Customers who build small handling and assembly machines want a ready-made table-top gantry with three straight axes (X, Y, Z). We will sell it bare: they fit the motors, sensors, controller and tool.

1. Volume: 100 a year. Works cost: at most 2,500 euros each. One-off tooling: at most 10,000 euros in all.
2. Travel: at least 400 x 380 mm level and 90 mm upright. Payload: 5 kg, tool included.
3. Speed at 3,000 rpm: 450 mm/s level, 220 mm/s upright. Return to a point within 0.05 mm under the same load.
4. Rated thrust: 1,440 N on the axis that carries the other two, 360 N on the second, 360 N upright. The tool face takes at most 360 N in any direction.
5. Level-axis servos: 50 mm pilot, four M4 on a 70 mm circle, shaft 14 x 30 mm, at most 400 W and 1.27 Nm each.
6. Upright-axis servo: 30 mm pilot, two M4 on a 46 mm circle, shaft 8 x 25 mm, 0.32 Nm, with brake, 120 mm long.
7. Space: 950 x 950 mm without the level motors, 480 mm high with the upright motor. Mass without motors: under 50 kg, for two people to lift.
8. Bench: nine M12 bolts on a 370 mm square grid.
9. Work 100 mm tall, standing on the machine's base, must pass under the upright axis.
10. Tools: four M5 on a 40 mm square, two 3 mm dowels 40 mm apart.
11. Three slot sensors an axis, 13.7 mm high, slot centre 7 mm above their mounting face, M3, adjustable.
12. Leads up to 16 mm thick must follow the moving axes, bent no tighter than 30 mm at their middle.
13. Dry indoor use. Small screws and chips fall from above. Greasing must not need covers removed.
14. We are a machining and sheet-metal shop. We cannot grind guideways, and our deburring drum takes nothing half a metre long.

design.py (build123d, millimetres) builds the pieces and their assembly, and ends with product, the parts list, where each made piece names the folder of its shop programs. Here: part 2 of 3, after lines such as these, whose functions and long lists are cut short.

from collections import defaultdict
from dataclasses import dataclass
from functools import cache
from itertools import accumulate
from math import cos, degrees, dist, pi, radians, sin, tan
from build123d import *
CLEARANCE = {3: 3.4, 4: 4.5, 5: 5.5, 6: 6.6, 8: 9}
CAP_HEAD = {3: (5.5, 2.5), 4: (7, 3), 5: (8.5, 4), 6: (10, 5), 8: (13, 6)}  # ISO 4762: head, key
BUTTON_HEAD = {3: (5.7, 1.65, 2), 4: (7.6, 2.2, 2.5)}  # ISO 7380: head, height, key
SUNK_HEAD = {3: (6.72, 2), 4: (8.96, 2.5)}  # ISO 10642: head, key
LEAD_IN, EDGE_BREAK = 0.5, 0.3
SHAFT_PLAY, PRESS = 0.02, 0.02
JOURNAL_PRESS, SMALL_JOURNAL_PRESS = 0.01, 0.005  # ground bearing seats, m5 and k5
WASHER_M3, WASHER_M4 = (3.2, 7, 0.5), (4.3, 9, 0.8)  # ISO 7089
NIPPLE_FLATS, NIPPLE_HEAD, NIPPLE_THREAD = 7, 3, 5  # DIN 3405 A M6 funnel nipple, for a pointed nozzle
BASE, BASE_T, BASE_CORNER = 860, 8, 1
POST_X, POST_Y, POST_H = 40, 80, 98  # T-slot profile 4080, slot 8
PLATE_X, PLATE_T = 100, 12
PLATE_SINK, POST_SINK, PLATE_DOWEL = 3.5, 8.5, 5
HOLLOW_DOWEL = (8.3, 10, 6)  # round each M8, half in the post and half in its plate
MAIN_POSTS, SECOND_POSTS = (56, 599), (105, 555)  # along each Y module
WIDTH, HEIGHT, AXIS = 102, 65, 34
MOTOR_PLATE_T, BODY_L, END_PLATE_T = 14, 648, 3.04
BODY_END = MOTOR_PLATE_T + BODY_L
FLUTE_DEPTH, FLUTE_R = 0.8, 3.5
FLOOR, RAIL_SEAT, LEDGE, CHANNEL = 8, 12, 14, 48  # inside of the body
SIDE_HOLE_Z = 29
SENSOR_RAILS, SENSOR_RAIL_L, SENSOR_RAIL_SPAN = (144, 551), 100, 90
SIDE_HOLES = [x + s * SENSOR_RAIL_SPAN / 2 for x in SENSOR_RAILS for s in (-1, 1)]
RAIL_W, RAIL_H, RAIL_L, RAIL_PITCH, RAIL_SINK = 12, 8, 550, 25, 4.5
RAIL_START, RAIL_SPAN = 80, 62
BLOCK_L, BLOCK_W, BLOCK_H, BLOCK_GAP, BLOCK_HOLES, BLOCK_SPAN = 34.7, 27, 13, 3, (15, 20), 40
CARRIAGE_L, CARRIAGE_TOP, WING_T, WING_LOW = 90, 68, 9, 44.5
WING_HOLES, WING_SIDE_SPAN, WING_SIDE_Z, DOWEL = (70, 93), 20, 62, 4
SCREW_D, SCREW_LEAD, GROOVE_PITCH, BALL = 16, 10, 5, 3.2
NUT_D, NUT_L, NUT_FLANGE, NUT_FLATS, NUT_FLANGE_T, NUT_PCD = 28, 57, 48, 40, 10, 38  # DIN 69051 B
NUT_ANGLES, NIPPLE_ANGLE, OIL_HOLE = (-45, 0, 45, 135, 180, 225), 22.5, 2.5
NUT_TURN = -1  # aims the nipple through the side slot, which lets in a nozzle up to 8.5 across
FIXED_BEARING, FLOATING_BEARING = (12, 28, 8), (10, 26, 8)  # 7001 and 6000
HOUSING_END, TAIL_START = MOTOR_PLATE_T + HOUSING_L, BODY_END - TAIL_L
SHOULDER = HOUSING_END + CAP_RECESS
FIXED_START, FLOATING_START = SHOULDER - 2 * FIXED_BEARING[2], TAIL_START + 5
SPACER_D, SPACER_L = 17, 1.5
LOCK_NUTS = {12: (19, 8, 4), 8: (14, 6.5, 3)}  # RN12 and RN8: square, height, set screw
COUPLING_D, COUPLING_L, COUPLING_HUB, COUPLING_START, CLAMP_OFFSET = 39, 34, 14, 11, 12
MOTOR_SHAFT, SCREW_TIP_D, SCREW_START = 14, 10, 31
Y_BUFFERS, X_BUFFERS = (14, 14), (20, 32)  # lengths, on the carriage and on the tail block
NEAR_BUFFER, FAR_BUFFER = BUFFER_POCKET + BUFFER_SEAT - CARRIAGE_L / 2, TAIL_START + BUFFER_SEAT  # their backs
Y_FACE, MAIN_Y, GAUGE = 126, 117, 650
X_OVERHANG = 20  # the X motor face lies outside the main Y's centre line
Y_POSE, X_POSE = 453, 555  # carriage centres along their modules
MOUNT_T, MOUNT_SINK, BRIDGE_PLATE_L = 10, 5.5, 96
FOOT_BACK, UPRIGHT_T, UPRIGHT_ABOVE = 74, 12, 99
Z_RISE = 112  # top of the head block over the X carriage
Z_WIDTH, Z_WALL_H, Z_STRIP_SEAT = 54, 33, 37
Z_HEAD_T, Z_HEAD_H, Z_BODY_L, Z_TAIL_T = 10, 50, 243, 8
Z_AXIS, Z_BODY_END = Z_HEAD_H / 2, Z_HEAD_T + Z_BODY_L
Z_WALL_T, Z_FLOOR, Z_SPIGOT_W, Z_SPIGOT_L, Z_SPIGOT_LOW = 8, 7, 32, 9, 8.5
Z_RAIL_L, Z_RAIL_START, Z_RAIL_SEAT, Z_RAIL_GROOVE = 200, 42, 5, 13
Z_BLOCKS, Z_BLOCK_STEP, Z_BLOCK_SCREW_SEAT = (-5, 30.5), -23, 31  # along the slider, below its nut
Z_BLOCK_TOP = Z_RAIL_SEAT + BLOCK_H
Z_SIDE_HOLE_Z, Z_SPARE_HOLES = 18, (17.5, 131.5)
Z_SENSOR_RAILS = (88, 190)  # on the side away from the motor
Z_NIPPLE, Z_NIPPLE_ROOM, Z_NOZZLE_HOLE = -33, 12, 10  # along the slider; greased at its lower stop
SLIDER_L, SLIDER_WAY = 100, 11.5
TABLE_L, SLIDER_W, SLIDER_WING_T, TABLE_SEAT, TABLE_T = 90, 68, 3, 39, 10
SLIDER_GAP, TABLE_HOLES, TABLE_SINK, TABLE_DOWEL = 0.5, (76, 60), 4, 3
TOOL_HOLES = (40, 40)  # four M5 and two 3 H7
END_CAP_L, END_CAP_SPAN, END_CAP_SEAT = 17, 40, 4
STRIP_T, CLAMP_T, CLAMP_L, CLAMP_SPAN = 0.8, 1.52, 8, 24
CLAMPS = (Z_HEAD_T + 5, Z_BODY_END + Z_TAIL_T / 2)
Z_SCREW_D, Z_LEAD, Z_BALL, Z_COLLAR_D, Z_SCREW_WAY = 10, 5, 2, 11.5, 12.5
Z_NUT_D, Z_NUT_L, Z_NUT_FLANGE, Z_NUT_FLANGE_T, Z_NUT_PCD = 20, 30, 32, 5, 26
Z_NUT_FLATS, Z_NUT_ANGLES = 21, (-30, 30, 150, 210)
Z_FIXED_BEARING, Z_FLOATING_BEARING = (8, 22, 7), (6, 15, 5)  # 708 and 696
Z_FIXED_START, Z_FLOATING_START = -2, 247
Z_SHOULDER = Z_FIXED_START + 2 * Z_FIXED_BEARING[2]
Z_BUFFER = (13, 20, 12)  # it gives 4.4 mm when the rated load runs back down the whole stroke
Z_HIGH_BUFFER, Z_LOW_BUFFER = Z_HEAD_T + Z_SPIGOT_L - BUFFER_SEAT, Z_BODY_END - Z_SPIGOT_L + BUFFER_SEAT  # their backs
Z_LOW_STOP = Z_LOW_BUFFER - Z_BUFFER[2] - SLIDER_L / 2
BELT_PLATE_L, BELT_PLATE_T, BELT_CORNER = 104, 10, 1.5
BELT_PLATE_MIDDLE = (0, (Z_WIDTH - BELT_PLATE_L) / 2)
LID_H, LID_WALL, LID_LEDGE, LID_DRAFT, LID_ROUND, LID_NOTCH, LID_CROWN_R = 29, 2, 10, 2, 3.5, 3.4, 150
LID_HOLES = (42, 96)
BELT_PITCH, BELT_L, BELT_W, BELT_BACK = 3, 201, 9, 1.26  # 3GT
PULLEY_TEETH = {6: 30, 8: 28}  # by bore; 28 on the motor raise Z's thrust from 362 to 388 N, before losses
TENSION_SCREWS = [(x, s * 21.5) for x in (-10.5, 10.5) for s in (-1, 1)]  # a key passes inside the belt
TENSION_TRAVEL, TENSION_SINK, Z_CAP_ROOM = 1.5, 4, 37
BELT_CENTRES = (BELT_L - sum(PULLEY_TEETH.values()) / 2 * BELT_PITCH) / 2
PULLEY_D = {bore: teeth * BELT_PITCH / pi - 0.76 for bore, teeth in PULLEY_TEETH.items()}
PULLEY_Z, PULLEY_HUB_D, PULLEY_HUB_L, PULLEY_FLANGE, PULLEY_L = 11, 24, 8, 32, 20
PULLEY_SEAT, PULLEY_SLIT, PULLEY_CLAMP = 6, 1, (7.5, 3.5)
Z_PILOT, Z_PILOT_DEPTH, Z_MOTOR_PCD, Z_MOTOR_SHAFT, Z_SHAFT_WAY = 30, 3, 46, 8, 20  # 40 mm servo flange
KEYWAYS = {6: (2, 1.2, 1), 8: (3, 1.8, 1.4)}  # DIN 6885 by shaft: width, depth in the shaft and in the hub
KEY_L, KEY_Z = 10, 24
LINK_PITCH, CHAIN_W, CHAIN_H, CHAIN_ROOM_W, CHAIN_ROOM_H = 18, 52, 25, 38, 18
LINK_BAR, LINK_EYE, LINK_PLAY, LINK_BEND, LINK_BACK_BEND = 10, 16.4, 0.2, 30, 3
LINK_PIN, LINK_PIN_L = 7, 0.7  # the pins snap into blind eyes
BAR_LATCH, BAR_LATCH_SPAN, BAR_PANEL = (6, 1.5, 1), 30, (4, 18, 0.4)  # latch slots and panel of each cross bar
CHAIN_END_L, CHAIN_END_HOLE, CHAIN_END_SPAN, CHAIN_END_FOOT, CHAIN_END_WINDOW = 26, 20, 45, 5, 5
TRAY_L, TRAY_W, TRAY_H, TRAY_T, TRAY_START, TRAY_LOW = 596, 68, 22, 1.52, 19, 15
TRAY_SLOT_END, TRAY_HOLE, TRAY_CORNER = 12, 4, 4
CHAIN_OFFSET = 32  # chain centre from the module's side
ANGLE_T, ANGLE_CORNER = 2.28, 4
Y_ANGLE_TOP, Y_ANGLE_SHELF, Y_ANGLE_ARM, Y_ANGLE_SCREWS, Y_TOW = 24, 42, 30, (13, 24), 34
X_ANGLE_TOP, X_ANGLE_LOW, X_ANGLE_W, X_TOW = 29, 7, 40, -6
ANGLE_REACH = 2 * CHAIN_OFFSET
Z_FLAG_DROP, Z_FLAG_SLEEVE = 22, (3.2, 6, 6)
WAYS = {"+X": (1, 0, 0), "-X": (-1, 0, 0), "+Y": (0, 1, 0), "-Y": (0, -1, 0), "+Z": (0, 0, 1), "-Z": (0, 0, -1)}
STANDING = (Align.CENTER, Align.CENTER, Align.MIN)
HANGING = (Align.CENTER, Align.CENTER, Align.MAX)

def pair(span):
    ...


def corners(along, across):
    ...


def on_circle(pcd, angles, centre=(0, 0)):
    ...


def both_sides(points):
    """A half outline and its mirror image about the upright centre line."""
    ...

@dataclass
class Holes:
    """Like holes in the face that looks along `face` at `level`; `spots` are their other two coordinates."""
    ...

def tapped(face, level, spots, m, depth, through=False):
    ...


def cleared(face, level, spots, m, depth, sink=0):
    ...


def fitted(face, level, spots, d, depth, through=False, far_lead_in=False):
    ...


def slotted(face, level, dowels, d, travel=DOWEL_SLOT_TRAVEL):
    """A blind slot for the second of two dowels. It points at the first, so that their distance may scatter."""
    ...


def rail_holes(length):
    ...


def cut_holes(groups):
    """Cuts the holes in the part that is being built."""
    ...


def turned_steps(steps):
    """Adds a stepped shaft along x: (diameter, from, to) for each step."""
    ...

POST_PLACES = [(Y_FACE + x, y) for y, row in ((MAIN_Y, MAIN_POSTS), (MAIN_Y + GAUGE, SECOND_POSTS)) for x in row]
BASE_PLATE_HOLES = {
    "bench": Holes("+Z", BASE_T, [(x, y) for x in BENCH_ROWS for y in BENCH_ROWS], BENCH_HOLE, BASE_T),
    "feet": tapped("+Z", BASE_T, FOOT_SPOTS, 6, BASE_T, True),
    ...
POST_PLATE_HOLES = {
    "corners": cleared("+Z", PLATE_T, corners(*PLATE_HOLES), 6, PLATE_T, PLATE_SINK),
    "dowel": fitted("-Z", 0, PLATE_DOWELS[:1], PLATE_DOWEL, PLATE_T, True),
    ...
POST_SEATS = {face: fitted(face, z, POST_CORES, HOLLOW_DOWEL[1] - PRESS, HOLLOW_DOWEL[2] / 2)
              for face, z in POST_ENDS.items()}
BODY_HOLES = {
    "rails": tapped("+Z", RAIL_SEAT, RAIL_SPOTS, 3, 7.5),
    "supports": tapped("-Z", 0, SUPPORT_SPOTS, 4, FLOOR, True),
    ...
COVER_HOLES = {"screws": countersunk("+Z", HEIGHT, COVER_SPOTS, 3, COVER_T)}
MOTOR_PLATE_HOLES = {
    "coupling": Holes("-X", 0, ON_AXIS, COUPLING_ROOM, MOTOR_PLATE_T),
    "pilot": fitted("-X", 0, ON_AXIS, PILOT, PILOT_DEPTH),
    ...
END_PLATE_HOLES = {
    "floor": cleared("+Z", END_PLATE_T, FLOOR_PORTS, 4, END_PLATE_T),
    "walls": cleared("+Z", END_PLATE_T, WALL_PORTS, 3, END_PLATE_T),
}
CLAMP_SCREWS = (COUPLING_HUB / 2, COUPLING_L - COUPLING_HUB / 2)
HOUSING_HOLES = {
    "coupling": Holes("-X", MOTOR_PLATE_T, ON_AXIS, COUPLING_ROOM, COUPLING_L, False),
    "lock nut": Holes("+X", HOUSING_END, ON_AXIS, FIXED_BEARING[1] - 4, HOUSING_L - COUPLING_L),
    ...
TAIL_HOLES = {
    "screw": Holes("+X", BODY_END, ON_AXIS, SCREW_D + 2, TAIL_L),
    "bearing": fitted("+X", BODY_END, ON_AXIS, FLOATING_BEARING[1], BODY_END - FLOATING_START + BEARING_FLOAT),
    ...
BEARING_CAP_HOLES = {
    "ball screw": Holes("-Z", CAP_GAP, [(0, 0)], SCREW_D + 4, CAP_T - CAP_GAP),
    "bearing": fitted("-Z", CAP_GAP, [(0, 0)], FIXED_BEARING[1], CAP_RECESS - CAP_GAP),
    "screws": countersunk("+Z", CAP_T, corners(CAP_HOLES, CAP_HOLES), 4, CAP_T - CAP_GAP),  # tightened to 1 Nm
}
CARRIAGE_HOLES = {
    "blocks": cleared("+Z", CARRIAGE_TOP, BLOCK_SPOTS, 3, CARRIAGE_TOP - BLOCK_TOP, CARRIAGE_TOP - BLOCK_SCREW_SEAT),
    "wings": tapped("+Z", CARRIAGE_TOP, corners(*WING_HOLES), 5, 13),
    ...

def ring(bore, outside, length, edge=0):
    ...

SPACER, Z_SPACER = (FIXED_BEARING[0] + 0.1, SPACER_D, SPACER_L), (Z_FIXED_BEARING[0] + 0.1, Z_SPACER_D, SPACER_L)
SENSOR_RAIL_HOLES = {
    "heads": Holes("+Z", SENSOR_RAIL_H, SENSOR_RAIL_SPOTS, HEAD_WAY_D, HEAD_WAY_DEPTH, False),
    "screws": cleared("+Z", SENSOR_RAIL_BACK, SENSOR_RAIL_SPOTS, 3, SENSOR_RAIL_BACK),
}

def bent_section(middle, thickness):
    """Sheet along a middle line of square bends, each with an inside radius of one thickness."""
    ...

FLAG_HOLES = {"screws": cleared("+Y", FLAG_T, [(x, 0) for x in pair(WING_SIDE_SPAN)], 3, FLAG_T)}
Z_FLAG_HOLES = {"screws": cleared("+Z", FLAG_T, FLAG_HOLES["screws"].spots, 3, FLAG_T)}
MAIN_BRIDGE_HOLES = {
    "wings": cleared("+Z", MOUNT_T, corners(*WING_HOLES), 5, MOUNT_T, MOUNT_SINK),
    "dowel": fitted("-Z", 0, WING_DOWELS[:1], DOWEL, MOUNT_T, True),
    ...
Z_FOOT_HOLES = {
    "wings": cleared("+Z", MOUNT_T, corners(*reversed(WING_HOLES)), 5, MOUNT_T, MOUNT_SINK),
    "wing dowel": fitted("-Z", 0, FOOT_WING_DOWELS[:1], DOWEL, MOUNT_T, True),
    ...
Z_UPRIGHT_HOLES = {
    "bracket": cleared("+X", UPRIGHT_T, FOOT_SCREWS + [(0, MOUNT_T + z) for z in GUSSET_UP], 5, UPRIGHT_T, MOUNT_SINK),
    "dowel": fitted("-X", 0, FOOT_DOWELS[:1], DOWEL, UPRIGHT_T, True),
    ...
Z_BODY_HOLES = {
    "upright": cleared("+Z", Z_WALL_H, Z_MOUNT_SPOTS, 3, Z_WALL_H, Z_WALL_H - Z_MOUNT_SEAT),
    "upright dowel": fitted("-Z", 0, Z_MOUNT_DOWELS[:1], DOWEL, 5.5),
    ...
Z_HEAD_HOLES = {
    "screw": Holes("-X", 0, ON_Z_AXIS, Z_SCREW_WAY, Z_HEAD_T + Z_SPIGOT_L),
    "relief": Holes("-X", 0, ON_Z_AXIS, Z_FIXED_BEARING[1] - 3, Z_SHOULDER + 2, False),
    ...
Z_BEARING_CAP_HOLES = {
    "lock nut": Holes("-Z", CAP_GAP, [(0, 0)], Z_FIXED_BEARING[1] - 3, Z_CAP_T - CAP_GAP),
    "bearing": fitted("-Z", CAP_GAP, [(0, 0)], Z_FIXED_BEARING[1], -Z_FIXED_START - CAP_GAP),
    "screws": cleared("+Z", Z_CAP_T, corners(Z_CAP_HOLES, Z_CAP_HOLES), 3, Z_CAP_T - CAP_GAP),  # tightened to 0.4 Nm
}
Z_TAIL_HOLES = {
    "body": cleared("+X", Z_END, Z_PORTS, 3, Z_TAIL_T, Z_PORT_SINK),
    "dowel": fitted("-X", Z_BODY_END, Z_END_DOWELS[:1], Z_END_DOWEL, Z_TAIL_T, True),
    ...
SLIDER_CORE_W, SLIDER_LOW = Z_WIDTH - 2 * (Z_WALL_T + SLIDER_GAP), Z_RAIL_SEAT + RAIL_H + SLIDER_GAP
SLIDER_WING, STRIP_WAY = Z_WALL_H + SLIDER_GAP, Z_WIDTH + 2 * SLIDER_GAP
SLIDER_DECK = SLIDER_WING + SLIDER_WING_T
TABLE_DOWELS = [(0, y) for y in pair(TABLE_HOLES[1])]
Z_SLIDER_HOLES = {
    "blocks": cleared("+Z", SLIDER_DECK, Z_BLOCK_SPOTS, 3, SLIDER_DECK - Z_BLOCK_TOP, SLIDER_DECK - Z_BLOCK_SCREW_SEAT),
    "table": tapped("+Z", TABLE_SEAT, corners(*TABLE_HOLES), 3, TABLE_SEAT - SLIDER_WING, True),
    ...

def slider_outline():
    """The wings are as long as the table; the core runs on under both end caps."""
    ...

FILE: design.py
@cache
def make_z_slider():
    """It holds the nut in its upper end and sits on two blocks; its wings come out under the edges of the strip."""
    core = [(SLIDER_CORE_W / 2, SLIDER_LOW), (SLIDER_CORE_W / 2, SLIDER_WING)]
    wing = [(SLIDER_W / 2, SLIDER_WING), (SLIDER_W / 2, TABLE_SEAT), (STRIP_WAY / 2, TABLE_SEAT)]
    with BuildPart() as slider:
        with BuildSketch(Plane.YZ):
            Polygon(*both_sides([*core, *wing, (STRIP_WAY / 2, SLIDER_DECK)]), align=None)
        extrude(amount=SLIDER_L / 2, both=True)
        extrude(slider_outline(), amount=TABLE_SEAT, mode=Mode.INTERSECT)
        with Locations((Z_BLOCK_STEP + SLIDER_L / 2, 0, Z_BLOCK_TOP)):
            Box(SLIDER_L, SLIDER_W, BLOCK_H, align=HANGING, mode=Mode.SUBTRACT)
        cut_holes(Z_SLIDER_HOLES.values())
    return slider.part


END_CAP_SPOTS = [(y, TABLE_T / 2) for y in pair(END_CAP_SPAN)]
Z_TABLE_HOLES = {
    "slider": cleared("+Z", TABLE_T, corners(*TABLE_HOLES), 3, TABLE_T, TABLE_SINK),
    "dowel": fitted("-Z", 0, TABLE_DOWELS[:1], TABLE_DOWEL, TABLE_T, True),
    "dowel slot": slotted("-Z", 0, TABLE_DOWELS, TABLE_DOWEL),
    "tool": tapped("+Z", TABLE_T, corners(*TOOL_HOLES), 5, TABLE_T, True),
    "tool dowels": fitted("+Z", TABLE_T, [(0, y) for y in pair(TOOL_HOLES[1])], TABLE_DOWEL, 6),
    **{face: tapped(face, x, END_CAP_SPOTS, 3, 7) for face, x in zip(("-X", "+X"), pair(TABLE_L))},
    "flag": tapped("+Y", SLIDER_W / 2, [(x, TABLE_T / 2) for x in pair(WING_SIDE_SPAN)], 3, 6),
}


@cache
def make_z_table():
    with BuildPart() as table:
        Box(TABLE_L, SLIDER_W, TABLE_T, align=STANDING)
        cut_holes(Z_TABLE_HOLES.values())
    return table.part


END_CAP_HOLES = {"screws": cleared("+X", END_CAP_L, END_CAP_SPOTS, 3, END_CAP_L, END_CAP_L - END_CAP_SEAT)}


@cache
def make_z_end_cap():
    """A wedge on each end of the table, which closes the gap over the strip without touching it."""
    low, roof = SLIDER_WING - TABLE_SEAT, Z_STRIP_SEAT + STRIP_T + SLIDER_GAP - TABLE_SEAT
    with BuildPart() as cap:
        with BuildSketch(Plane.XZ):
            Polygon((0, low), (END_CAP_L, low), (END_CAP_L, 1), (END_CAP_L - 2, 3), (0, TABLE_T - 0.5), align=None)
        extrude(amount=SLIDER_W / 2, both=True)
        with Locations((END_CAP_L / 2, 0, roof)):
            Box(END_CAP_L, STRIP_WAY, TABLE_T, align=HANGING, mode=Mode.SUBTRACT)
        cut_holes(END_CAP_HOLES.values())
    return cap.part


STRIP_L = CLAMPS[1] - CLAMPS[0] + CLAMP_L
STRIP_HOLES = {"screws": cleared("+Z", STRIP_T, corners(STRIP_L - CLAMP_L, CLAMP_SPAN), 3, STRIP_T)}


@cache
def make_z_strip():
    """A length of round-edged strip."""
    with BuildPart() as strip:
        with BuildSketch(Plane.YZ):
            RectangleRounded(Z_WIDTH, STRIP_T, EDGE_BREAK, align=(Align.CENTER, Align.MIN))
        extrude(amount=STRIP_L / 2, both=True)
        cut_holes(STRIP_HOLES.values())
    return strip.part


CLAMP_HOLES = {"screws": cleared("+Z", CLAMP_T, [(0, y) for y in pair(CLAMP_SPAN)], 3, CLAMP_T)}


@cache
def make_strip_clamp():
    with BuildPart() as clamp:
        with BuildSketch():
            RectangleRounded(CLAMP_L, Z_SPIGOT_W, 1)
        extrude(amount=CLAMP_T)
        cut_holes(CLAMP_HOLES.values())
    return clamp.part


@cache
def make_z_spacer():
    return ring(*Z_SPACER)


INPUT_SPOT = (0, -BELT_CENTRES)
LID_SPOTS = [(BELT_PLATE_MIDDLE[0] + x, BELT_PLATE_MIDDLE[1] + y) for x, y in corners(*LID_HOLES)]
BELT_PLATE_HOLES = {
    "head block": Holes("+Z", BELT_PLATE_T, TENSION_SCREWS, 3 + TENSION_TRAVEL, BELT_PLATE_T,
                        sink_d=WASHER_M3[1] + TENSION_TRAVEL, sink_depth=TENSION_SINK),
    "bearing cap": Holes("-Z", 0, [(0, 0)], Z_CAP_ROOM, BELT_PLATE_T),
    "motor shaft": Holes("-Z", 0, [INPUT_SPOT], Z_SHAFT_WAY, BELT_PLATE_T),
    "pilot": fitted("-Z", 0, [INPUT_SPOT], Z_PILOT, Z_PILOT_DEPTH),
    "motor": tapped("-Z", 0, on_circle(Z_MOTOR_PCD, (-45, 135), INPUT_SPOT), 4, BELT_PLATE_T, True),
    "cover": tapped("+Z", BELT_PLATE_T, LID_SPOTS, 3, 7),
}


@cache
def make_belt_plate():
    """It carries the motor beside the body, and shifts on four oversize holes to tension the belt."""
    with BuildPart() as plate:
        with Locations(BELT_PLATE_MIDDLE):
            Box(Z_HEAD_H, BELT_PLATE_L, BELT_PLATE_T, align=STANDING)
        chamfer(plate.edges().filter_by(Axis.Z), BELT_CORNER)
        cut_holes(BELT_PLATE_HOLES.values())
    return plate.part


LID_SCREW_HOLES = {"screws": cleared("+Z", LID_LEDGE, corners(*LID_HOLES), 3, LID_LEDGE)}


def lid_body(wall):
    """The belt cover's outside, or with `wall` the room in it; each corner is notched for a screw."""
    high, notch = LID_H + LID_WALL, LID_NOTCH + wall
    with BuildPart() as lid:
        for z in (0, high):
            less = 2 * (wall + z * tan(radians(LID_DRAFT)))
            with BuildSketch(Plane.XY.offset(z)):
                Rectangle(Z_HEAD_H - less, BELT_PLATE_L - less)
        loft(ruled=True)
        with BuildSketch(Plane.XZ):
            with Locations((0, LID_H - LID_CROWN_R)):
                Circle(LID_CROWN_R - wall)
        extrude(amount=BELT_PLATE_L, both=True, mode=Mode.INTERSECT)
        fillet(lid.faces().filter_by(GeomType.CYLINDER)[0].edges(), LID_ROUND - wall)
        with BuildSketch(Plane.XY.offset(0 if wall else LID_LEDGE)):
            with GridLocations(LID_HOLES[0] + 2 * notch, LID_HOLES[1] + 2 * notch, 2, 2):
                RectangleRounded(4 * notch, 4 * notch, notch)
        extrude(amount=LID_H, mode=Mode.SUBTRACT)
    return lid.part


@cache
def make_belt_cover():
    with BuildPart() as lid:
        add(lid_body(0))
        chamfer(lid.edges().filter_by_position(Axis.Z, 1, LID_LEDGE - 1), BELT_CORNER)
        add(lid_body(LID_WALL), mode=Mode.SUBTRACT)
        cut_holes(LID_SCREW_HOLES.values())
    return lid.part


# Trays and towing angles

TRAY_SLOT_TRAVEL = TRAY_W - 2 * CHAIN_OFFSET
TRAY_SLOTS = [(TRAY_L / 2 + x, y) for x, y in corners(TRAY_L - 2 * TRAY_SLOT_END, CHAIN_END_SPAN)]
TRAY_SPOTS = [(x - TRAY_START, SIDE_HOLE_Z - TRAY_LOW) for x in SIDE_HOLES]


@cache
def make_chain_tray():
    """Either wall screws to a module; the driver passes through the holes of the other."""
    y, z = (TRAY_W - TRAY_T) / 2, TRAY_T / 2
    with BuildPart() as tray:
        with BuildSketch(Plane.YZ):
            add(bent_section([(-y, TRAY_H), (-y, z), (y, z), (y, TRAY_H)], TRAY_T))
        extrude(amount=TRAY_L)
        fillet(tray.edges().filter_by(Axis.Y).group_by(Axis.Z)[-1], TRAY_CORNER)
        with BuildSketch():
            with Locations(*TRAY_SLOTS):
                SlotCenterToCenter(TRAY_SLOT_TRAVEL, CLEARANCE[3], rotation=90)
        extrude(amount=TRAY_T, mode=Mode.SUBTRACT)
        cut_holes([Holes("+Y", TRAY_W / 2, TRAY_SPOTS, TRAY_HOLE, TRAY_W)])
    return tray.part


Y_ANGLE_HOLES = {
    "screws": cleared("+X", ANGLE_T, [(y, MOUNT_T / 2) for y in Y_ANGLE_SCREWS], 4, ANGLE_T),
    "chain": cleared("+Z", Y_ANGLE_TOP, [(Y_TOW, y - CHAIN_OFFSET) for y in pair(CHAIN_END_SPAN)], 3, ANGLE_T),
}


@cache
def make_y_towing_angle():
    """Its arm screws to the back edge of the main bridge plate; y = 0 is the module's side."""
    t, shelf = ANGLE_T, Y_ANGLE_TOP - ANGLE_T / 2
    with BuildPart() as angle:
        with BuildSketch(Plane.XZ.offset(-Y_ANGLE_ARM)):
            add(bent_section([(t / 2, 0), (t / 2, shelf), (Y_ANGLE_SHELF, shelf)], t))
        extrude(amount=Y_ANGLE_ARM + ANGLE_REACH)
        fillet(angle.edges().filter_by(Axis.X).group_by(Axis.Z)[0], ANGLE_CORNER)
        fillet(angle.edges().filter_by(Axis.Z).group_by(Axis.X)[-1], ANGLE_CORNER)
        cut_holes(Y_ANGLE_HOLES.values())
    return angle.part


X_ANGLE_HOLES = {
    "screws": cleared("+Y", ANGLE_T, [(x, 0) for x in pair(WING_SIDE_SPAN)], 3, ANGLE_T),
    "chain": cleared("+Z", X_ANGLE_TOP, [(X_TOW, CHAIN_OFFSET + y) for y in pair(CHAIN_END_SPAN)], 3, ANGLE_T),
}


@cache
def make_x_towing_angle():
    """It screws to the front wing of the X carriage at y = 0."""
    t, shelf = ANGLE_T, X_ANGLE_TOP - ANGLE_T / 2
    with BuildPart() as angle:
        with BuildSketch(Plane.YZ):
            add(bent_section([(t / 2, -X_ANGLE_LOW), (t / 2, shelf), (ANGLE_REACH, shelf)], t))
        extrude(amount=X_ANGLE_W / 2, both=True)
        fillet(angle.edges().filter_by(Axis.Y).group_by(Axis.Z)[0], ANGLE_CORNER)
        fillet(angle.edges().filter_by(Axis.Z).group_by(Axis.Y)[-1], ANGLE_CORNER)
        cut_holes(X_ANGLE_HOLES.values())
    return angle.part


# Bought parts


def rail_section(play=0):
    with BuildSketch() as section:
        Rectangle(RAIL_W + 2 * play, RAIL_H + play, align=(Align.CENTER, Align.MIN))
        with Locations(*[(y, RAIL_H - 2.5) for y in pair(RAIL_W + 2 * play)]):
            RegularPolygon(1.3, 4, mode=Mode.SUBTRACT)
    return section.sketch


@cache
def make_guide_rail(length):
    with BuildPart() as rail:
        with BuildSketch(Plane.YZ):
            add(rail_section())
        extrude(amount=length)
        cut_holes([rail_holes(length)])
    return rail.part


GUIDE_BLOCK_THREADS = tapped("+Z", BLOCK_H, corners(*BLOCK_HOLES), 3, 3.5)


@cache
def make_guide_block():
    with BuildPart() as block:
        with Locations((0, 0, BLOCK_GAP)):
            Box(21.7, BLOCK_W, BLOCK_H - BLOCK_GAP, align=STANDING)
            Box(BLOCK_L, BLOCK_W - 0.6, BLOCK_H - BLOCK_GAP - 0.4, align=STANDING)  # ball returns and wipers
        with BuildSketch(Plane.YZ):
            add(rail_section(0.04))
        extrude(amount=BLOCK_L, both=True, mode=Mode.SUBTRACT)
        cut_holes([GUIDE_BLOCK_THREADS])
    return block.part


def ball_track(d, lead, ball, start, turns):
    """The rolled length of a right-hand ball screw along x."""
    r = d / 2 + ball / 10
    with BuildPart() as groove:
        with BuildLine():
            Helix(lead, lead, r)
        with BuildSketch(Plane.XZ):
            with Locations((r, 0)):
                Circle(ball / 2)
        sweep(is_frenet=True)
    with BuildPart() as turn:
        Cylinder(d / 2, lead, rotation=(0, 0, 90), align=STANDING)
        with Locations(*[(0, 0, z) for z in range(-lead, lead + 1, GROOVE_PITCH)]):
            add(groove.part, mode=Mode.SUBTRACT)
    first, *rest = [Plane.YZ.offset(start + k * lead) * turn.part.solid() for k in range(turns)]
    return first.fuse(*rest, glue=True)


SCREW_THREAD = (COUPLING_START + COUPLING_L, FIXED_START)
CIRCLIP, Z_CIRCLIP = (9.6, 14, 1), (5.7, 8.6, 0.7)  # DIN 471, without their ears


@cache
def make_ball_screw():
    turns = (FLOATING_START - SHOULDER) // SCREW_LEAD - 1
    start, clip = SHOULDER + 8, FLOATING_START + FLOATING_BEARING[2]
    with BuildPart() as screw:
        turned_steps([
            (SCREW_TIP_D, SCREW_START, SCREW_THREAD[0]),
            (FIXED_BEARING[0], SCREW_THREAD[0], SHOULDER),
            (SCREW_D, SHOULDER, start),
            (SCREW_D - 3, start + turns * SCREW_LEAD, FLOATING_START),
            (FLOATING_BEARING[0] + JOURNAL_PRESS, FLOATING_START, clip),
            (CIRCLIP[0], clip, clip + CIRCLIP[2] + 0.1),
            (FLOATING_BEARING[0], clip + CIRCLIP[2] + 0.1, clip + 4),
        ])
        rims = screw.edges().filter_by(GeomType.CIRCLE).sort_by(Axis.X)
        chamfer([rims[0], rims[-1]], LEAD_IN)
        add(ball_track(SCREW_D, SCREW_LEAD, BALL, start, turns))
    return screw.part


Z_SCREW_THREAD = (-PULLEY_Z, Z_FIXED_START)
KEY_SEAT = Pos(-KEY_Z, 0, KEYWAYS[PULLEY_SEAT][1] - PULLEY_SEAT / 2) * Rot(180, 0, 0)


@cache
def make_key():
    width = KEYWAYS[PULLEY_SEAT][0]
    with BuildPart() as key:
        with BuildSketch():
            SlotOverall(KEY_L, width)
        extrude(amount=width)
    return key.part


@cache
def make_z_ball_screw():
    turns = (Z_FLOATING_START - Z_SHOULDER) // Z_LEAD - 2
    start, clip = Z_SHOULDER + Z_LEAD, Z_FLOATING_START + Z_FLOATING_BEARING[2]
    with BuildPart() as screw:
        turned_steps([
            (PULLEY_SEAT, -PULLEY_Z - PULLEY_L, Z_SCREW_THREAD[0]),
            (Z_FIXED_BEARING[0], Z_SCREW_THREAD[0], Z_SHOULDER),
            (Z_COLLAR_D, Z_SHOULDER, start),
            (Z_SCREW_D - 2, start + turns * Z_LEAD, Z_FLOATING_START),
            (Z_FLOATING_BEARING[0] + SMALL_JOURNAL_PRESS, Z_FLOATING_START, clip),
            (Z_CIRCLIP[0], clip, clip + Z_CIRCLIP[2] + 0.1),
            (Z_FLOATING_BEARING[0], clip + Z_CIRCLIP[2] + 0.1, clip + 3),
        ])
        rims = screw.edges().filter_by(GeomType.CIRCLE).sort_by(Axis.X)
        chamfer([rims[0], rims[-1]], LEAD_IN)
        with Locations(KEY_SEAT):
            add(make_key(), mode=Mode.SUBTRACT)
        add(ball_track(Z_SCREW_D, Z_LEAD, Z_BALL, start, turns))
    return screw.part


def flanged_nut(screw_d, d, length, flange, flats, flange_t, pcd, angles, m):
    """The flange stands on x = 0 and the barrel lies behind it."""
    with BuildPart() as nut:
        turned_steps([(d - SHAFT_PLAY, flange_t - length, 0)])
        chamfer(nut.edges().sort_by(Axis.X)[0], LEAD_IN)
        with BuildSketch(Plane.YZ):
            Circle(flange / 2)
            Rectangle(flange, flats, mode=Mode.INTERSECT)
        extrude(amount=flange_t)
        cut_holes([Holes("+X", flange_t, [(0, 0)], screw_d + 0.2, length),
                   cleared("+X", flange_t, on_circle(pcd, angles), m, flange_t)])
    return nut.part


NIPPLE_SEAT = Pos(NUT_FLANGE_T / 2, 0, 0) * Rot(NIPPLE_ANGLE - 90, 0, 0) * Pos(0, 0, NUT_FLANGE / 2 - 0.5)


@cache
def make_ball_nut():
    with BuildPart() as nut:
        add(flanged_nut(SCREW_D, NUT_D, NUT_L, NUT_FLANGE, NUT_FLATS, NUT_FLANGE_T, NUT_PCD, NUT_ANGLES, 5))
        with Locations(NIPPLE_SEAT):
            CounterBoreHole(3, 4.3, 0, NIPPLE_THREAD + 2)
            Hole(OIL_HOLE / 2, NUT_FLANGE / 2)
    return nut.part


@cache
def make_z_ball_nut():
    """The oil hole in its barrel lies under the slider's nipple."""
    with BuildPart() as nut:
        add(flanged_nut(Z_SCREW_D, Z_NUT_D, Z_NUT_L, Z_NUT_FLANGE, Z_NUT_FLATS, Z_NUT_FLANGE_T, Z_NUT_PCD,
                        Z_NUT_ANGLES, 3))
        cut_holes([Holes("+Y", Z_NUT_D / 2, [(-SLIDER_L / 2 - Z_NIPPLE, 0)], OIL_HOLE, Z_NUT_D / 2)])
    return nut.part


@cache
def make_grease_nipple():
    """The nozzle is pushed into its funnel; nothing closes over it."""
    with BuildPart() as nipple:
        Cylinder(3, NIPPLE_THREAD, align=HANGING)
        with BuildSketch():
            RegularPolygon(NIPPLE_FLATS / 2, 6, major_radius=False)
        extrude(amount=NIPPLE_HEAD)
        with Locations((0, 0, NIPPLE_HEAD)):
            Cone(1, 2.75, 1.5, align=HANGING, mode=Mode.SUBTRACT)
    return nipple.part


COUPLING_HOLES = {
    "motor": Holes("-X", 0, [(0, 0)], MOTOR_SHAFT, COUPLING_L - COUPLING_HUB),
    "screw": Holes("-X", 0, [(0, 0)], SCREW_TIP_D, COUPLING_L),
    "disc bolts": Holes("-X", 0, on_circle(26, (90, 270)), 6.5, 4),
    "slit end": Holes("-X", 0, [(-13, 0)], 2.5, COUPLING_HUB),
    "clamps": cleared("+Z", 16, [(x, CLAMP_OFFSET) for x in CLAMP_SCREWS], 4, 16, 9),
    "threads": tapped("+Z", -0.5, [(x, CLAMP_OFFSET) for x in CLAMP_SCREWS], 4, 10.5),
}


@cache
def make_coupling():
    """Two slit clamping hubs with a pack of steel discs between them."""
    far = COUPLING_L - COUPLING_HUB
    with BuildPart() as coupling:
        turned_steps([(COUPLING_D, 0, COUPLING_HUB), (COUPLING_D, far, COUPLING_L), (20, COUPLING_HUB, far),
                      (COUPLING_D - 1, COUPLING_L / 2 - 0.5, COUPLING_L / 2 + 0.5)])
        for x in (0, far):
            with BuildSketch(Plane.YZ.offset(x)):
                with Locations((4, 0)):
                    Rectangle(COUPLING_D - 4, 1)
            extrude(amount=COUPLING_HUB, mode=Mode.SUBTRACT)
        cut_holes(COUPLING_HOLES.values())
    return coupling.part


@cache
def make_bearing_ring(sizes, outer):
    bore, outside, width = sizes
    land = 0.32 * (outside - bore)
    if not outer:
        return ring(bore, bore + land, width, 0.3)
    with BuildPart() as part:
        add(ring(outside - land, outside, width, 0.3))
        with Locations((0, 0, 0.4)):
            add(ring(bore + land + 0.1, outside - land, width - 0.8))  # balls, cage and shields
    return part.part


@cache
def make_buffer(bore, outside, length):
    return ring(bore, outside, length, 0.3)


@cache
def make_circlip(sizes):
    with BuildPart() as clip:
        add(ring(*sizes))
        Box(sizes[1], 1.5, sizes[2], align=(Align.MIN, Align.CENTER, Align.MIN), mode=Mode.SUBTRACT)
    return clip.part


PULLEY_HOLES = {
    "clamp": cleared("+Y", 10, [PULLEY_CLAMP], 3, 10, 6),
    "thread": tapped("+Y", -PULLEY_SLIT / 2, [PULLEY_CLAMP], 3, 10, True),
}


@cache
def make_pulley(bore):
    """Its hub is slit and cut half free, so that one screw clamps it on the shaft; it has a keyway too."""
    key_w, _, key_depth = KEYWAYS[bore]
    with BuildPart() as pulley:
        Cylinder(PULLEY_HUB_D / 2, PULLEY_HUB_L, align=STANDING)
        with BuildSketch(Plane.XY.offset(PULLEY_HUB_L)):
            Circle(PULLEY_D[bore] / 2)
            with PolarLocations(PULLEY_D[bore] / 2 - 0.25, PULLEY_TEETH[bore]):
                Circle(0.9, mode=Mode.SUBTRACT)
        extrude(amount=PULLEY_L - PULLEY_HUB_L)
        with Locations((0, 0, PULLEY_HUB_L), (0, 0, PULLEY_L - 1)):
            Cylinder(PULLEY_FLANGE / 2, 1, align=STANDING)
        with Locations((PULLEY_HUB_D / 2, 0, PULLEY_HUB_L)):
            Box(PULLEY_HUB_D, PULLEY_SLIT, PULLEY_HUB_L, align=HANGING, mode=Mode.SUBTRACT)
            Box(PULLEY_HUB_D, PULLEY_HUB_D, PULLEY_SLIT, align=HANGING, mode=Mode.SUBTRACT)
        Box(bore / 2 + key_depth, key_w, PULLEY_L, align=(Align.MAX, Align.CENTER, Align.MIN), mode=Mode.SUBTRACT)
        cut_holes([fitted("-Z", 0, [(0, 0)], bore, PULLEY_L, True), *PULLEY_HOLES.values()])
    return pulley.part


def belt_outline(back=0):
    """Round both pulleys, with the screw's toward +y."""
    middle, high, low = BELT_CENTRES / 2, PULLEY_D[PULLEY_SEAT] / 2 + back, PULLEY_D[Z_MOTOR_SHAFT] / 2 + back
    lean = (low - high) / BELT_CENTRES
    side = (1 - lean**2) ** 0.5
    a, b, c, d = both_sides([(high * side, middle + high * lean), (low * side, low * lean - middle)])
    with BuildSketch() as outline:
        with BuildLine():
            Line(a, b)
            ThreePointArc(b, (0, -middle - low), c)
            Line(c, d)
            ThreePointArc(d, (0, middle + high), a)
        make_face()
    return outline.sketch


@cache
def make_belt():
    # Only the belt's back is drawn, without its teeth
    with BuildPart() as belt:
        with BuildSketch():
            add(belt_outline(BELT_BACK))
            add(belt_outline(), mode=Mode.SUBTRACT)
        extrude(amount=BELT_W / 2, both=True)
    return belt.part


def chain_piece(pins, eyes):
    """A link, or without one of its joints an end bracket. The pins are at x = 0; +z is the inside of the bend."""
    half, cheek = CHAIN_H / 2, (CHAIN_W - CHAIN_ROOM_W) / 4
    length, gap, notch = LINK_PITCH if pins and eyes else CHAIN_END_L, 0.4, half * tan(radians(LINK_BEND / 2))
    back = [(notch, half), (0, 0), (gap, -half)] if pins else [(0, half), (0, -half)]
    front = [(length - gap, -half), (length, 0), (length - notch, half)] if eyes else [(length, -half), (length, half)]
    joints = [(x, inner) for x, inner, there in ((0, True, pins), (length, False, eyes)) if there]
    with BuildPart() as link:
        for inner in (True, False):
            with BuildSketch(Plane.XZ.offset(CHAIN_W / 2 - cheek)):
                Polygon(*back, *front, align=None)
                for x, lobe in joints:
                    with Locations((x, 0)):
                        Circle(LINK_EYE / 2 + (0 if lobe == inner else LINK_PLAY),
                               mode=Mode.ADD if lobe == inner else Mode.SUBTRACT)
            extrude(amount=-cheek if inner else cheek)
        if pins:
            with BuildSketch(Plane.XZ.offset(CHAIN_W / 2 - cheek)):
                Circle(LINK_PIN / 2)
            extrude(amount=LINK_PIN_L)
        if eyes:
            with BuildSketch(Plane.XZ.offset(CHAIN_W / 2 - cheek)):
                with Locations((length, 0)):
                    Circle((LINK_PIN + LINK_PLAY) / 2)
            extrude(amount=LINK_PIN_L + LINK_PLAY, mode=Mode.SUBTRACT)
        mirror(about=Plane.XZ)
        bar = (CHAIN_H - CHAIN_ROOM_H) / 2
        middle = LINK_PITCH / 2 if pins else length - LINK_PITCH / 2
        with Locations(*[Plane((middle, 0, s * half), (1, 0, 0), (0, 0, s)) for s in (-1, 1)]):
            Box(LINK_BAR, CHAIN_ROOM_W, bar, align=HANGING)
            Box(*BAR_PANEL, align=HANGING, mode=Mode.SUBTRACT)
            with GridLocations(0, BAR_LATCH_SPAN, 1, 2):
                Box(*BAR_LATCH, align=HANGING, mode=Mode.SUBTRACT)
    return link.part


@cache
def make_chain_link():
    return chain_piece(True, True)


@cache
def make_chain_end(moving):
    """The fixed end lies on its outer face and the moving end on its inner one; its two screws show in side windows."""
    x, face, z = (CHAIN_END_HOLE, "-Z", -CHAIN_H / 2) if moving else (CHAIN_END_L - CHAIN_END_HOLE, "+Z", CHAIN_H / 2)
    with BuildPart() as end:
        add(chain_piece(moving, not moving))
        cut_holes([cleared(face, z, [(x, y) for y in pair(CHAIN_END_SPAN)], 3, CHAIN_H, CHAIN_H - CHAIN_END_FOOT)])
        with Locations(*[Plane((x, y, z), (1, 0, 0), WAYS[face]) for y in pair(CHAIN_W)]):
            Box(CHAIN_END_WINDOW, CHAIN_W - CHAIN_END_SPAN, CHAIN_H - CHAIN_END_FOOT, align=HANGING, mode=Mode.SUBTRACT)
    return end.part


def socket_screw(m, length, head, key):
    """A screw from its head's half outline, with the shank toward -z."""
    top = head[-1][1]
    with BuildPart() as screw:
        with BuildSketch(Plane.XZ):
            Polygon((0, -length), (0.38 * m, -length), (m / 2, 0.12 * m - length), *head, (0, top), align=None)
        revolve()
        with BuildSketch(Plane.XY.offset(top)):
            RegularPolygon(key / 2, 6, major_radius=False)
        extrude(amount=-0.6 * key, mode=Mode.SUBTRACT)
    return screw.part


@cache
def make_cap_screw(m, length):
    d, key = CAP_HEAD[m]
    return socket_screw(m, length, [(m / 2, 0), (d / 2, 0), (d / 2, 0.9 * m), (0.45 * d, m)], key)


@cache
def make_button_screw(m, length):
    d, high, key = BUTTON_HEAD[m]
    dome = [(d / 2, 0.15 * high), (0.45 * d, 0.42 * high), (0.35 * d, 0.75 * high), (0.22 * d, high)]
    return socket_screw(m, length, [(m / 2, 0), (d / 2, 0), *dome], key)


@cache
def make_sunk_screw(m, length):
    d, key = SUNK_HEAD[m]
    return socket_screw(m, length, [(m / 2, (m - d) / 2), (d / 2, 0)], key)


@cache
def make_set_screw(m, length):
    return socket_screw(m, length, [(m / 2, 0)], m / 2)


@cache
def make_nylon_insert_nut(m, flats, hexagon, high):
    with BuildPart() as nut:
        with BuildSketch():
            RegularPolygon(flats / 2, 6, major_radius=False)
        extrude(amount=hexagon)
        with Locations((0, 0, hexagon)):
            Cone(0.47 * flats, 0.4 * flats, high - hexagon, align=STANDING)
        Hole(m / 2)
    return nut.part


def lock_nut_thread(m):
    square, high, set_screw = LOCK_NUTS[m]
    return tapped("+X", square / 2, [(0, high / 2)], set_screw, (square - m) / 2 + 0.5, True)

@cache
def make_lock_nut(m):
    """A square nut with turned corners, locked on the screw's thread by a set screw."""
    square, high, _ = LOCK_NUTS[m]
    with BuildPart() as nut:
        with BuildSketch():
            Rectangle(square, square)
            Circle(0.6 * square, mode=Mode.INTERSECT)
            Circle(m / 2, mode=Mode.SUBTRACT)
        extrude(amount=high)
        cut_holes([lock_nut_thread(m)])
    return nut.part


@cache
def make_washer(sizes):
    return ring(*sizes)


@cache
def make_hollow_dowel():
    return ring(*HOLLOW_DOWEL, 0.3)


@cache
def make_dowel(d, length):
    with BuildPart() as dowel:
        Cylinder(d / 2, length, align=STANDING)
        chamfer(dowel.edges().filter_by(GeomType.CIRCLE), d / 10)
    return dowel.part


# Assembly: each `put` places copies on a body and gives the step that brings them in

places, bodies, joins = defaultdict(list), defaultdict(list), []
Y_LEVEL = BASE_T + 2 * PLATE_T + POST_H
MAIN_AT, SECOND_AT = Pos(Y_FACE, MAIN_Y, Y_LEVEL), Pos(Y_FACE, MAIN_Y + GAUGE, Y_LEVEL)
X_AT = MAIN_AT * Pos(Y_POSE, -X_OVERHANG, CARRIAGE_TOP + MOUNT_T) * Rot(0, 0, 90)
FOOT_AT = X_AT * Pos(X_POSE, 0, CARRIAGE_TOP) * Rot(0, 0, -90)
UPRIGHT_AT = FOOT_AT * Pos(FOOT_BACK, 0, 0)
Z_AT = UPRIGHT_AT * Pos(UPRIGHT_T, 0, Z_RISE) * Rot(0, 90, 0)
SLIDER_AT = Z_AT * Pos(Z_LOW_STOP, 0, 0)
BELT_AT = UPRIGHT_AT * Pos(UPRIGHT_T + Z_AXIS, 0, Z_RISE)


def way(at, name):
    return [round(v, 6) for v in (at * Pos(WAYS[name])).position - at.position]


def point(at, *offset):
    return [round(v, 4) for v in (at * Pos(*offset)).position]


def put(piece, body, spots, side="+Z", travel=60):
    """The copies come in from their own `side`."""
    spots = spots if isinstance(spots, list) else [spots]
    names = [f"{piece}-{len(places[piece]) + k + 1}" for k in range(len(spots))]
    places[piece] += spots
    bodies[body] += names
    return {"put": names, "from": way(spots[0], side), "travel": travel}


def last(piece, back=0):
    return f"{piece}-{len(places[piece]) - back}"


def join(piece, other, how):
    joins.append([last(piece), last(other), how])


def group(name, steps, direction, travel):
    return [{"group": name, "steps": list(steps)}, {"put": ["@" + name], "from": list(direction), "travel": travel}]


def seats(at, *groups, lift=0):
    """Where the heads of the screws in these holes bear."""
    return [at * Plane(mouth, z_dir=WAYS[holes.face]).location * Pos(0, 0, lift - holes.sink_depth)
            for holes in groups for mouth in holes.mouths]


def on_screw(at, x):
    """A ring that stands at x on the axis `at`."""
    return at * Pos(x, 0, 0) * Rot(0, 90, 0)


def dowels(piece, body, host, at, holes, depth):
    step = put(piece, body, seats(at, holes, lift=-depth), travel=20)
    joins.extend([pin, last(host), "press"] for pin in step["put"])
    return step


def bearing(name, body, shaft, spot, side):
    outer, inner = put(f"{name} outer ring", body, spot, side), put(f"{name} inner ring", shaft, spot, side)
    return {**outer, "put": outer["put"] + inner["put"]}


def buffered(piece, buffer, body, at, spot, side):
    yield put(piece, body, at)
    yield put(buffer, body, spot, side)
    join(buffer, piece, "glue")


def lock_nut_steps(piece, body, axis, face, m):
    """The brass pad under the set screw is left out"""
    _, high, size = LOCK_NUTS[m]
    nut = on_screw(axis, face - high)
    yield put(piece, body, nut, "-Z")
    yield put(f"Set screw M{size}x{size}", body, nut * Pos(m / 2 + size, 0, high / 2) * Rot(0, 90, 0), travel=30)


def coupling_steps(body, at):
    yield put("Coupling", body, at)
    yield put("Screw M4x16", body, seats(at, COUPLING_HOLES["clamps"]))


def drive_steps(name, at, fixed, moving):
    """The screw with its nut, carriage, bearings and coupling."""
    axis, carriage, screw = at * Pos(0, 0, AXIS), at * Pos(X_POSE if at == X_AT else Y_POSE, 0, 0), f"{name} screw"
    nut, cap = carriage * Pos(CARRIAGE_L / 2, 0, AXIS) * Rot(NUT_TURN, 0, 0), on_screw(axis, HOUSING_END)
    near, far = ("X near buffer", "X far buffer") if at == X_AT else ("Buffer", "Buffer")
    near_l, far_l = X_BUFFERS if at == X_AT else Y_BUFFERS
    shaft = put("Ball screw", screw, axis)
    yield {"put": shaft["put"] + put("Ball nut", moving, nut)["put"]}
    yield put("Grease nipple", moving, nut * NIPPLE_SEAT)
    stop = on_screw(carriage * Pos(0, 0, AXIS), NEAR_BUFFER - near_l)
    yield from group(f"{name} saddle", buffered("Carriage", near, moving, carriage, stop, "-Z"), way(at, "-X"), BODY_L)
    yield put("Screw M5x20", moving, seats(carriage, CARRIAGE_HOLES["nut"], lift=NUT_FLANGE_T))
    yield put("Bearing cap", fixed, cap, "-Z", 80)
    for x in (FIXED_START + FIXED_BEARING[2], FIXED_START):
        yield bearing("7001", fixed, screw, on_screw(axis, x), "-Z")
    yield put("Spacer", screw, on_screw(axis, FIXED_START - SPACER_L), "-Z")
    yield from lock_nut_steps("Lock nut", screw, axis, FIXED_START - SPACER_L, FIXED_BEARING[0])
    yield put("Bearing housing", fixed, at, "-X", 80)
    yield put("Countersunk screw M4x12", fixed, seats(cap, BEARING_CAP_HOLES["screws"]), travel=25)
    yield from group(f"{name} coupling", coupling_steps(screw, axis * Pos(COUPLING_START, 0, 0)), way(at, "-X"), 60)
    join("Coupling", "Ball screw", "clamp")
    yield dowels("Dowel 4x10", fixed, "Bearing housing", at, HOUSING_HOLES["dowels"], 5)
    stop = on_screw(axis, FAR_BUFFER - far_l)
    yield from group(f"{name} tail", buffered("Tail block", far, fixed, at, stop, "-Z"), way(at, "+X"), 60)
    yield bearing("6000", fixed, screw, on_screw(axis, FLOATING_START), "+Z")
    join("6000 inner ring", "Ball screw", "press")
    yield put("Circlip 10", screw, on_screw(axis, FLOATING_START + FLOATING_BEARING[2]))
    join("Circlip 10", "Ball screw", "snap")


def sensor_rail_steps(body, rails):
    """They take the user's home and limit sensors."""
    yield put("Sensor rail", body, rails)
    yield put("Button screw M3x6", body, [s for rail in rails for s in seats(rail, SENSOR_RAIL_HOLES["screws"])])


def module_steps(name, at, fixed, moving, sensor_side):
    carriage = at * Pos(X_POSE if at == X_AT else Y_POSE, 0, 0)
    yield put("Module body", fixed, at)
    yield dowels("Dowel 5x12", fixed, "Module body", at, BODY_HOLES["tail dowel"], 7)
    if at != SECOND_AT:
        yield dowels("Dowel 5x12", fixed, "Module body", at, BODY_HOLES["bridge dowels" if at == X_AT else "dowels"], 7)
    yield put("Guide rail", fixed, [at * Pos(RAIL_START, y, RAIL_SEAT) for y in pair(RAIL_SPAN)])
    yield put("Screw M3x10", fixed, seats(at, BODY_HOLES["rails"], lift=RAIL_H - RAIL_SINK))
    yield put("Guide block", moving, [carriage * Pos(x, y, RAIL_SEAT) for x, y in corners(BLOCK_SPAN, RAIL_SPAN)],
              "+X", 300)
    yield from group(f"{name} drive", drive_steps(name, at, fixed, moving), WAYS["+Z"], 80)
    yield put("Screw M3x25", moving, seats(carriage, CARRIAGE_HOLES["blocks"]))
    yield put("Screw M4x50", fixed, seats(at, HOUSING_HOLES["body"], TAIL_HOLES["body"]), travel=80)
    yield put("Motor plate", fixed, at, "-X")
    yield put("Screw M4x12", fixed, seats(at, MOTOR_PLATE_HOLES["housing"]))
    yield put("Screw M4x16", fixed, seats(at, MOTOR_PLATE_HOLES["floor"]))
    yield put("Screw M3x16", fixed, seats(at, MOTOR_PLATE_HOLES["walls"]))
    end = at * Plane.YZ.offset(BODY_END).location
    yield put("End plate", fixed, end)
    yield put("Button screw M4x8", fixed, seats(end, END_PLATE_HOLES["floor"]))
    yield put("Button screw M3x8", fixed, seats(end, END_PLATE_HOLES["walls"]))
    rails = [at * Pos(x, sensor_side * (WIDTH / 2 - FLUTE_DEPTH), SIDE_HOLE_Z) * Rot(-90 * sensor_side, 0, 0)
             for x in SENSOR_RAILS]
    yield from sensor_rail_steps(fixed, rails)
    flag = carriage * Rot(0, 0, 90 - 90 * sensor_side) * Pos(0, WIDTH / 2, WING_SIDE_Z)
    yield put("Flag", moving, flag, "+Y")
    yield put("Button screw M3x6", moving, seats(flag, FLAG_HOLES["screws"]))


def cover_steps(at, body):
    yield put("Module cover", body, at)
    yield put("Countersunk screw M3x8", body, seats(at, COVER_HOLES["screws"]))


def post_steps(foot, cap):
    post = foot * Pos(0, 0, PLATE_T)
    yield put("Post", "frame", post)
    for plate, seat in zip((foot, cap), POST_SEATS.values()):
        yield dowels("Hollow dowel", "frame", "Post", post, seat, seat.depth)
        yield put("Post plate", "frame", plate, "-Z")
        yield put("Screw M8x20", "frame", seats(plate, POST_PLATE_HOLES["post screws"], lift=-POST_SINK))


def post_plate_screws(plate, used):
    """They come in from the side, between foot and cap."""
    holes = POST_PLATE_HOLES["corners"]
    for k in used:
        step = put("Screw M6x16", "frame", seats(plate, holes)[k])
        yield {"put": step["put"], "path": [Vector(step["from"]) * 25, Vector(way(plate, "+Y")) * holes.spots[k][1]]}


def side_steps(name, at, posts, sensor_side):
    """A Y module on its two posts."""
    yield from module_steps(name, at, "frame", "bridge", sensor_side)
    yield from cover_steps(at, "frame")
    for k, x in enumerate(posts, 1):
        foot, cap = at * Pos(x, 0, BASE_T - Y_LEVEL), at * Pos(x, 0, 0) * Rot(180, 0, 0)
        yield from group(f"{name} post {k}", post_steps(foot, cap), WAYS["-Z"], 30)
        yield from post_plate_screws(cap, range(4))


def frame_steps():
    yield put("Base plate", "frame", Pos(0, 0, 0))
    yield dowels("Dowel 5x12", "frame", "Base plate", Pos(0, 0, 0), BASE_PLATE_HOLES["dowels"], 7)
    yield from group("main Y", side_steps("main Y", MAIN_AT, MAIN_POSTS, 1), WAYS["+Z"], 60)
    yield from group("second Y", side_steps("second Y", SECOND_AT, SECOND_POSTS, -1), WAYS["+Z"], 60)
    # Each foot has screws in one diagonal of its four holes
    for (x, y), diagonal in zip(POST_PLACES, [(0, 3), (0, 3), (0, 3), (1, 2)]):
        yield from post_plate_screws(Pos(x, y, BASE_T), diagonal)


def bridge_steps():
    plates = [at * Pos(Y_POSE, 0, CARRIAGE_TOP) for at in (MAIN_AT, SECOND_AT)]
    step = put("Dowel 4x10", "bridge", seats(MAIN_AT * Pos(Y_POSE, 0, 0), CARRIAGE_HOLES["dowels"], lift=-5))
    joins.extend([pin, "Carriage-1", "press"] for pin in step["put"])
    yield step
    for piece, plate in zip(("Main bridge plate", "Second bridge plate"), plates):
        yield put(piece, "bridge", plate)
        yield put("Screw M5x16", "bridge", seats(plate, MAIN_BRIDGE_HOLES["wings"]))
    yield from group("X", module_steps("X", X_AT, "bridge", "X carriage", -1), WAYS["+Z"], 60)
    yield put("Screw M5x16", "bridge", seats(X_AT, BODY_HOLES["bridge, sunk"], BODY_HOLES["bridge, proud"]), travel=80)
    yield from cover_steps(X_AT, "bridge")


def bracket_steps():
    body = "X carriage"
    yield put("Z foot", body, FOOT_AT)
    yield put("Gusset", body, UPRIGHT_AT * Pos(0, 0, MOUNT_T) * Rot(0, 0, 180) * Rot(90, 0, 0), "+Y")
    yield put("Screw M5x16", body, seats(FOOT_AT, Z_FOOT_HOLES["gusset"]))
    yield dowels("Dowel 4x10", body, "Z foot", FOOT_AT, Z_FOOT_HOLES["upright dowels"], 5)
    yield put("Z upright", body, UPRIGHT_AT, "+X")
    yield dowels("Dowel 4x10", body, "Z upright", UPRIGHT_AT, Z_UPRIGHT_HOLES["Z dowels"], 5)
    yield put("Screw M5x16", body, seats(UPRIGHT_AT, Z_UPRIGHT_HOLES["bracket"]))


def slider_steps():
    axis, body = Z_AT * Pos(0, 0, Z_AXIS), "Z slider"
    shaft = put("Z ball screw", "Z screw", axis)
    nut = put("Z ball nut", body, SLIDER_AT * Pos(-SLIDER_L / 2, 0, Z_AXIS) * Rot(0, 0, 180))
    yield {"put": shaft["put"] + nut["put"]}
    yield put("Z slider", body, SLIDER_AT, "+X", 130)
    yield put("Screw M3x12", body, seats(SLIDER_AT, Z_SLIDER_HOLES["nut"], lift=Z_NUT_FLANGE_T))
    yield put("Grease nipple", body, seats(SLIDER_AT, Z_SLIDER_HOLES["nipple"]))


def z_guide_steps():
    body, rail = "X carriage", Z_AT * Pos(Z_RAIL_START, 0, Z_RAIL_SEAT)
    yield put("Z body", body, Z_AT)
    yield put("Z guide rail", body, rail)
    yield put("Screw M3x8", body, seats(rail, rail_holes(Z_RAIL_L)))
    for x in Z_BLOCKS:
        yield put("Z guide block", "Z slider", SLIDER_AT * Pos(x, 0, Z_RAIL_SEAT), "+X", 110)
    for end in ("head dowels", "tail dowels"):
        yield dowels("Dowel 3x10", body, "Z body", Z_AT, Z_BODY_HOLES[end], 5)
    rails = [Z_AT * Pos(x, Z_WIDTH / 2, Z_SIDE_HOLE_Z) * Rot(-90, 0, 0) for x in Z_SENSOR_RAILS]
    yield from sensor_rail_steps(body, rails)


def table_steps(at):
    body, flag = "Z slider", at * Pos(0, SLIDER_W / 2 + Z_FLAG_SLEEVE[2], TABLE_T / 2) * Rot(-90, 0, 0)
    yield put("Z table", body, at)
    yield put("Flag sleeve", body, seats(at, Z_TABLE_HOLES["flag"]))
    yield put("Z flag", body, flag)
    yield put("Screw M3x12", body, seats(flag, Z_FLAG_HOLES["screws"]))


def z_module_steps():
    axis, body, screw = Z_AT * Pos(0, 0, Z_AXIS), "X carriage", "Z screw"
    yield from group("Z guide", z_guide_steps(), way(Z_AT, "+Z"), 30)
    yield put("Screw M3x35", body, seats(Z_AT, Z_BODY_HOLES["upright"]))
    yield from group("Z drive", slider_steps(), way(Z_AT, "+Z"), 50)
    stop = on_screw(axis, Z_HIGH_BUFFER)
    yield from group("Z head", buffered("Z head block", "Z buffer", body, Z_AT, stop, "+Z"), WAYS["+Z"], 80)
    yield put("Screw M3x12", body, seats(Z_AT, Z_HEAD_HOLES["body"]))
    for x in (Z_FIXED_START + Z_FIXED_BEARING[2], Z_FIXED_START):
        yield bearing("708", body, screw, on_screw(axis, x), "-Z")
    yield put("Z bearing cap", body, BELT_AT)
    yield put("Screw M3x10", body, seats(BELT_AT, Z_BEARING_CAP_HOLES["screws"]))
    yield put("Z spacer", screw, on_screw(axis, Z_FIXED_START - SPACER_L), "-Z")
    yield from lock_nut_steps("Z lock nut", screw, axis, Z_FIXED_START - SPACER_L, Z_FIXED_BEARING[0])
    yield put("Belt plate", body, BELT_AT)
    yield put("Washer M3", body, seats(BELT_AT, BELT_PLATE_HOLES["head block"]))
    yield put("Screw M3x12", body, seats(BELT_AT, BELT_PLATE_HOLES["head block"], lift=WASHER_M3[2]))
    yield put("Z buffer", body, on_screw(axis, Z_LOW_BUFFER - Z_BUFFER[2]))
    yield bearing("696", body, screw, on_screw(axis, Z_FLOATING_START), "+Z")
    join("696 inner ring", "Z ball screw", "press")
    yield put("Circlip 6", screw, on_screw(axis, Z_FLOATING_START + Z_FLOATING_BEARING[2]))
    join("Circlip 6", "Z ball screw", "snap")
    yield put("Z tail block", body, Z_AT, "+X", 40)
    join("Z buffer", "Z tail block", "glue")
    yield put("Screw M3x12", body, seats(Z_AT, Z_TAIL_HOLES["body"]), travel=30)
    # The slider is screwed to its blocks last, when the screw has lined it up with both bearings
    yield put("Screw M3x16", "Z slider", seats(SLIDER_AT, Z_SLIDER_HOLES["blocks"]))
    yield put("Z strip", body, Z_AT * Pos(sum(CLAMPS) / 2, 0, Z_STRIP_SEAT))
    clamps = [Z_AT * Pos(x, 0, Z_STRIP_SEAT + STRIP_T) for x in CLAMPS]
    yield put("Strip clamp", body, clamps)
    yield put("Button screw M3x8", body, [s for clamp in clamps for s in seats(clamp, CLAMP_HOLES["screws"])])
    table = SLIDER_AT * Pos(0, 0, TABLE_SEAT)
    yield dowels("Dowel 3x10", "Z slider", "Z slider", SLIDER_AT, Z_SLIDER_HOLES["dowels"], 5)
    yield from group("tool table", table_steps(table), way(Z_AT, "+Z"), 60)
    yield put("Screw M3x10", "Z slider", seats(table, Z_TABLE_HOLES["slider"]))
    for turn in (0, 180):
        cap = table * Rot(0, 0, turn) * Pos(TABLE_L / 2, 0, 0)
        yield put("Z end cap", "Z slider", cap)
        yield put("Screw M3x10", "Z slider", seats(cap, END_CAP_HOLES["screws"]), travel=30)


SCREW_PULLEY_AT, MOTOR_PULLEY_AT = BELT_AT * Pos(0, 0, PULLEY_Z), BELT_AT * Pos(*INPUT_SPOT, PULLEY_Z) * Rot(0, 0, 180)


def belt_steps():
    """Both pulleys go on together, with the belt round them."""
    yield put("Screw pulley", "Z screw", SCREW_PULLEY_AT)
    yield put("Motor pulley", "Z input", MOTOR_PULLEY_AT)
    belt = put("Belt", "X carriage", BELT_AT * Pos(0, -BELT_CENTRES / 2, PULLEY_Z + (PULLEY_HUB_L + PULLEY_L) / 2))
    yield {"put": belt["put"], "in_place": "wound"}  # an endless belt, laid over the loose pulleys


def belt_housing_steps():
    """The motor pulley is drawn where it clamps on the shaft of the user's servo"""
    yield put("Key", "Z screw", Z_AT * Pos(0, 0, Z_AXIS) * KEY_SEAT, travel=10)
    yield from group("belt", belt_steps(), WAYS["+Z"], 40)
    for at, body in ((SCREW_PULLEY_AT, "Z screw"), (MOTOR_PULLEY_AT, "Z input")):
        yield put("Screw M3x10", body, seats(at, PULLEY_HOLES["clamp"]), travel=30)
    join("Screw pulley", "Z ball screw", "clamp")
    lid = BELT_AT * Pos(*BELT_PLATE_MIDDLE, BELT_PLATE_T)
    yield put("Belt cover", "X carriage", lid)
    yield put("Button screw M3x16", "X carriage", seats(lid, LID_SCREW_HOLES["screws"]))
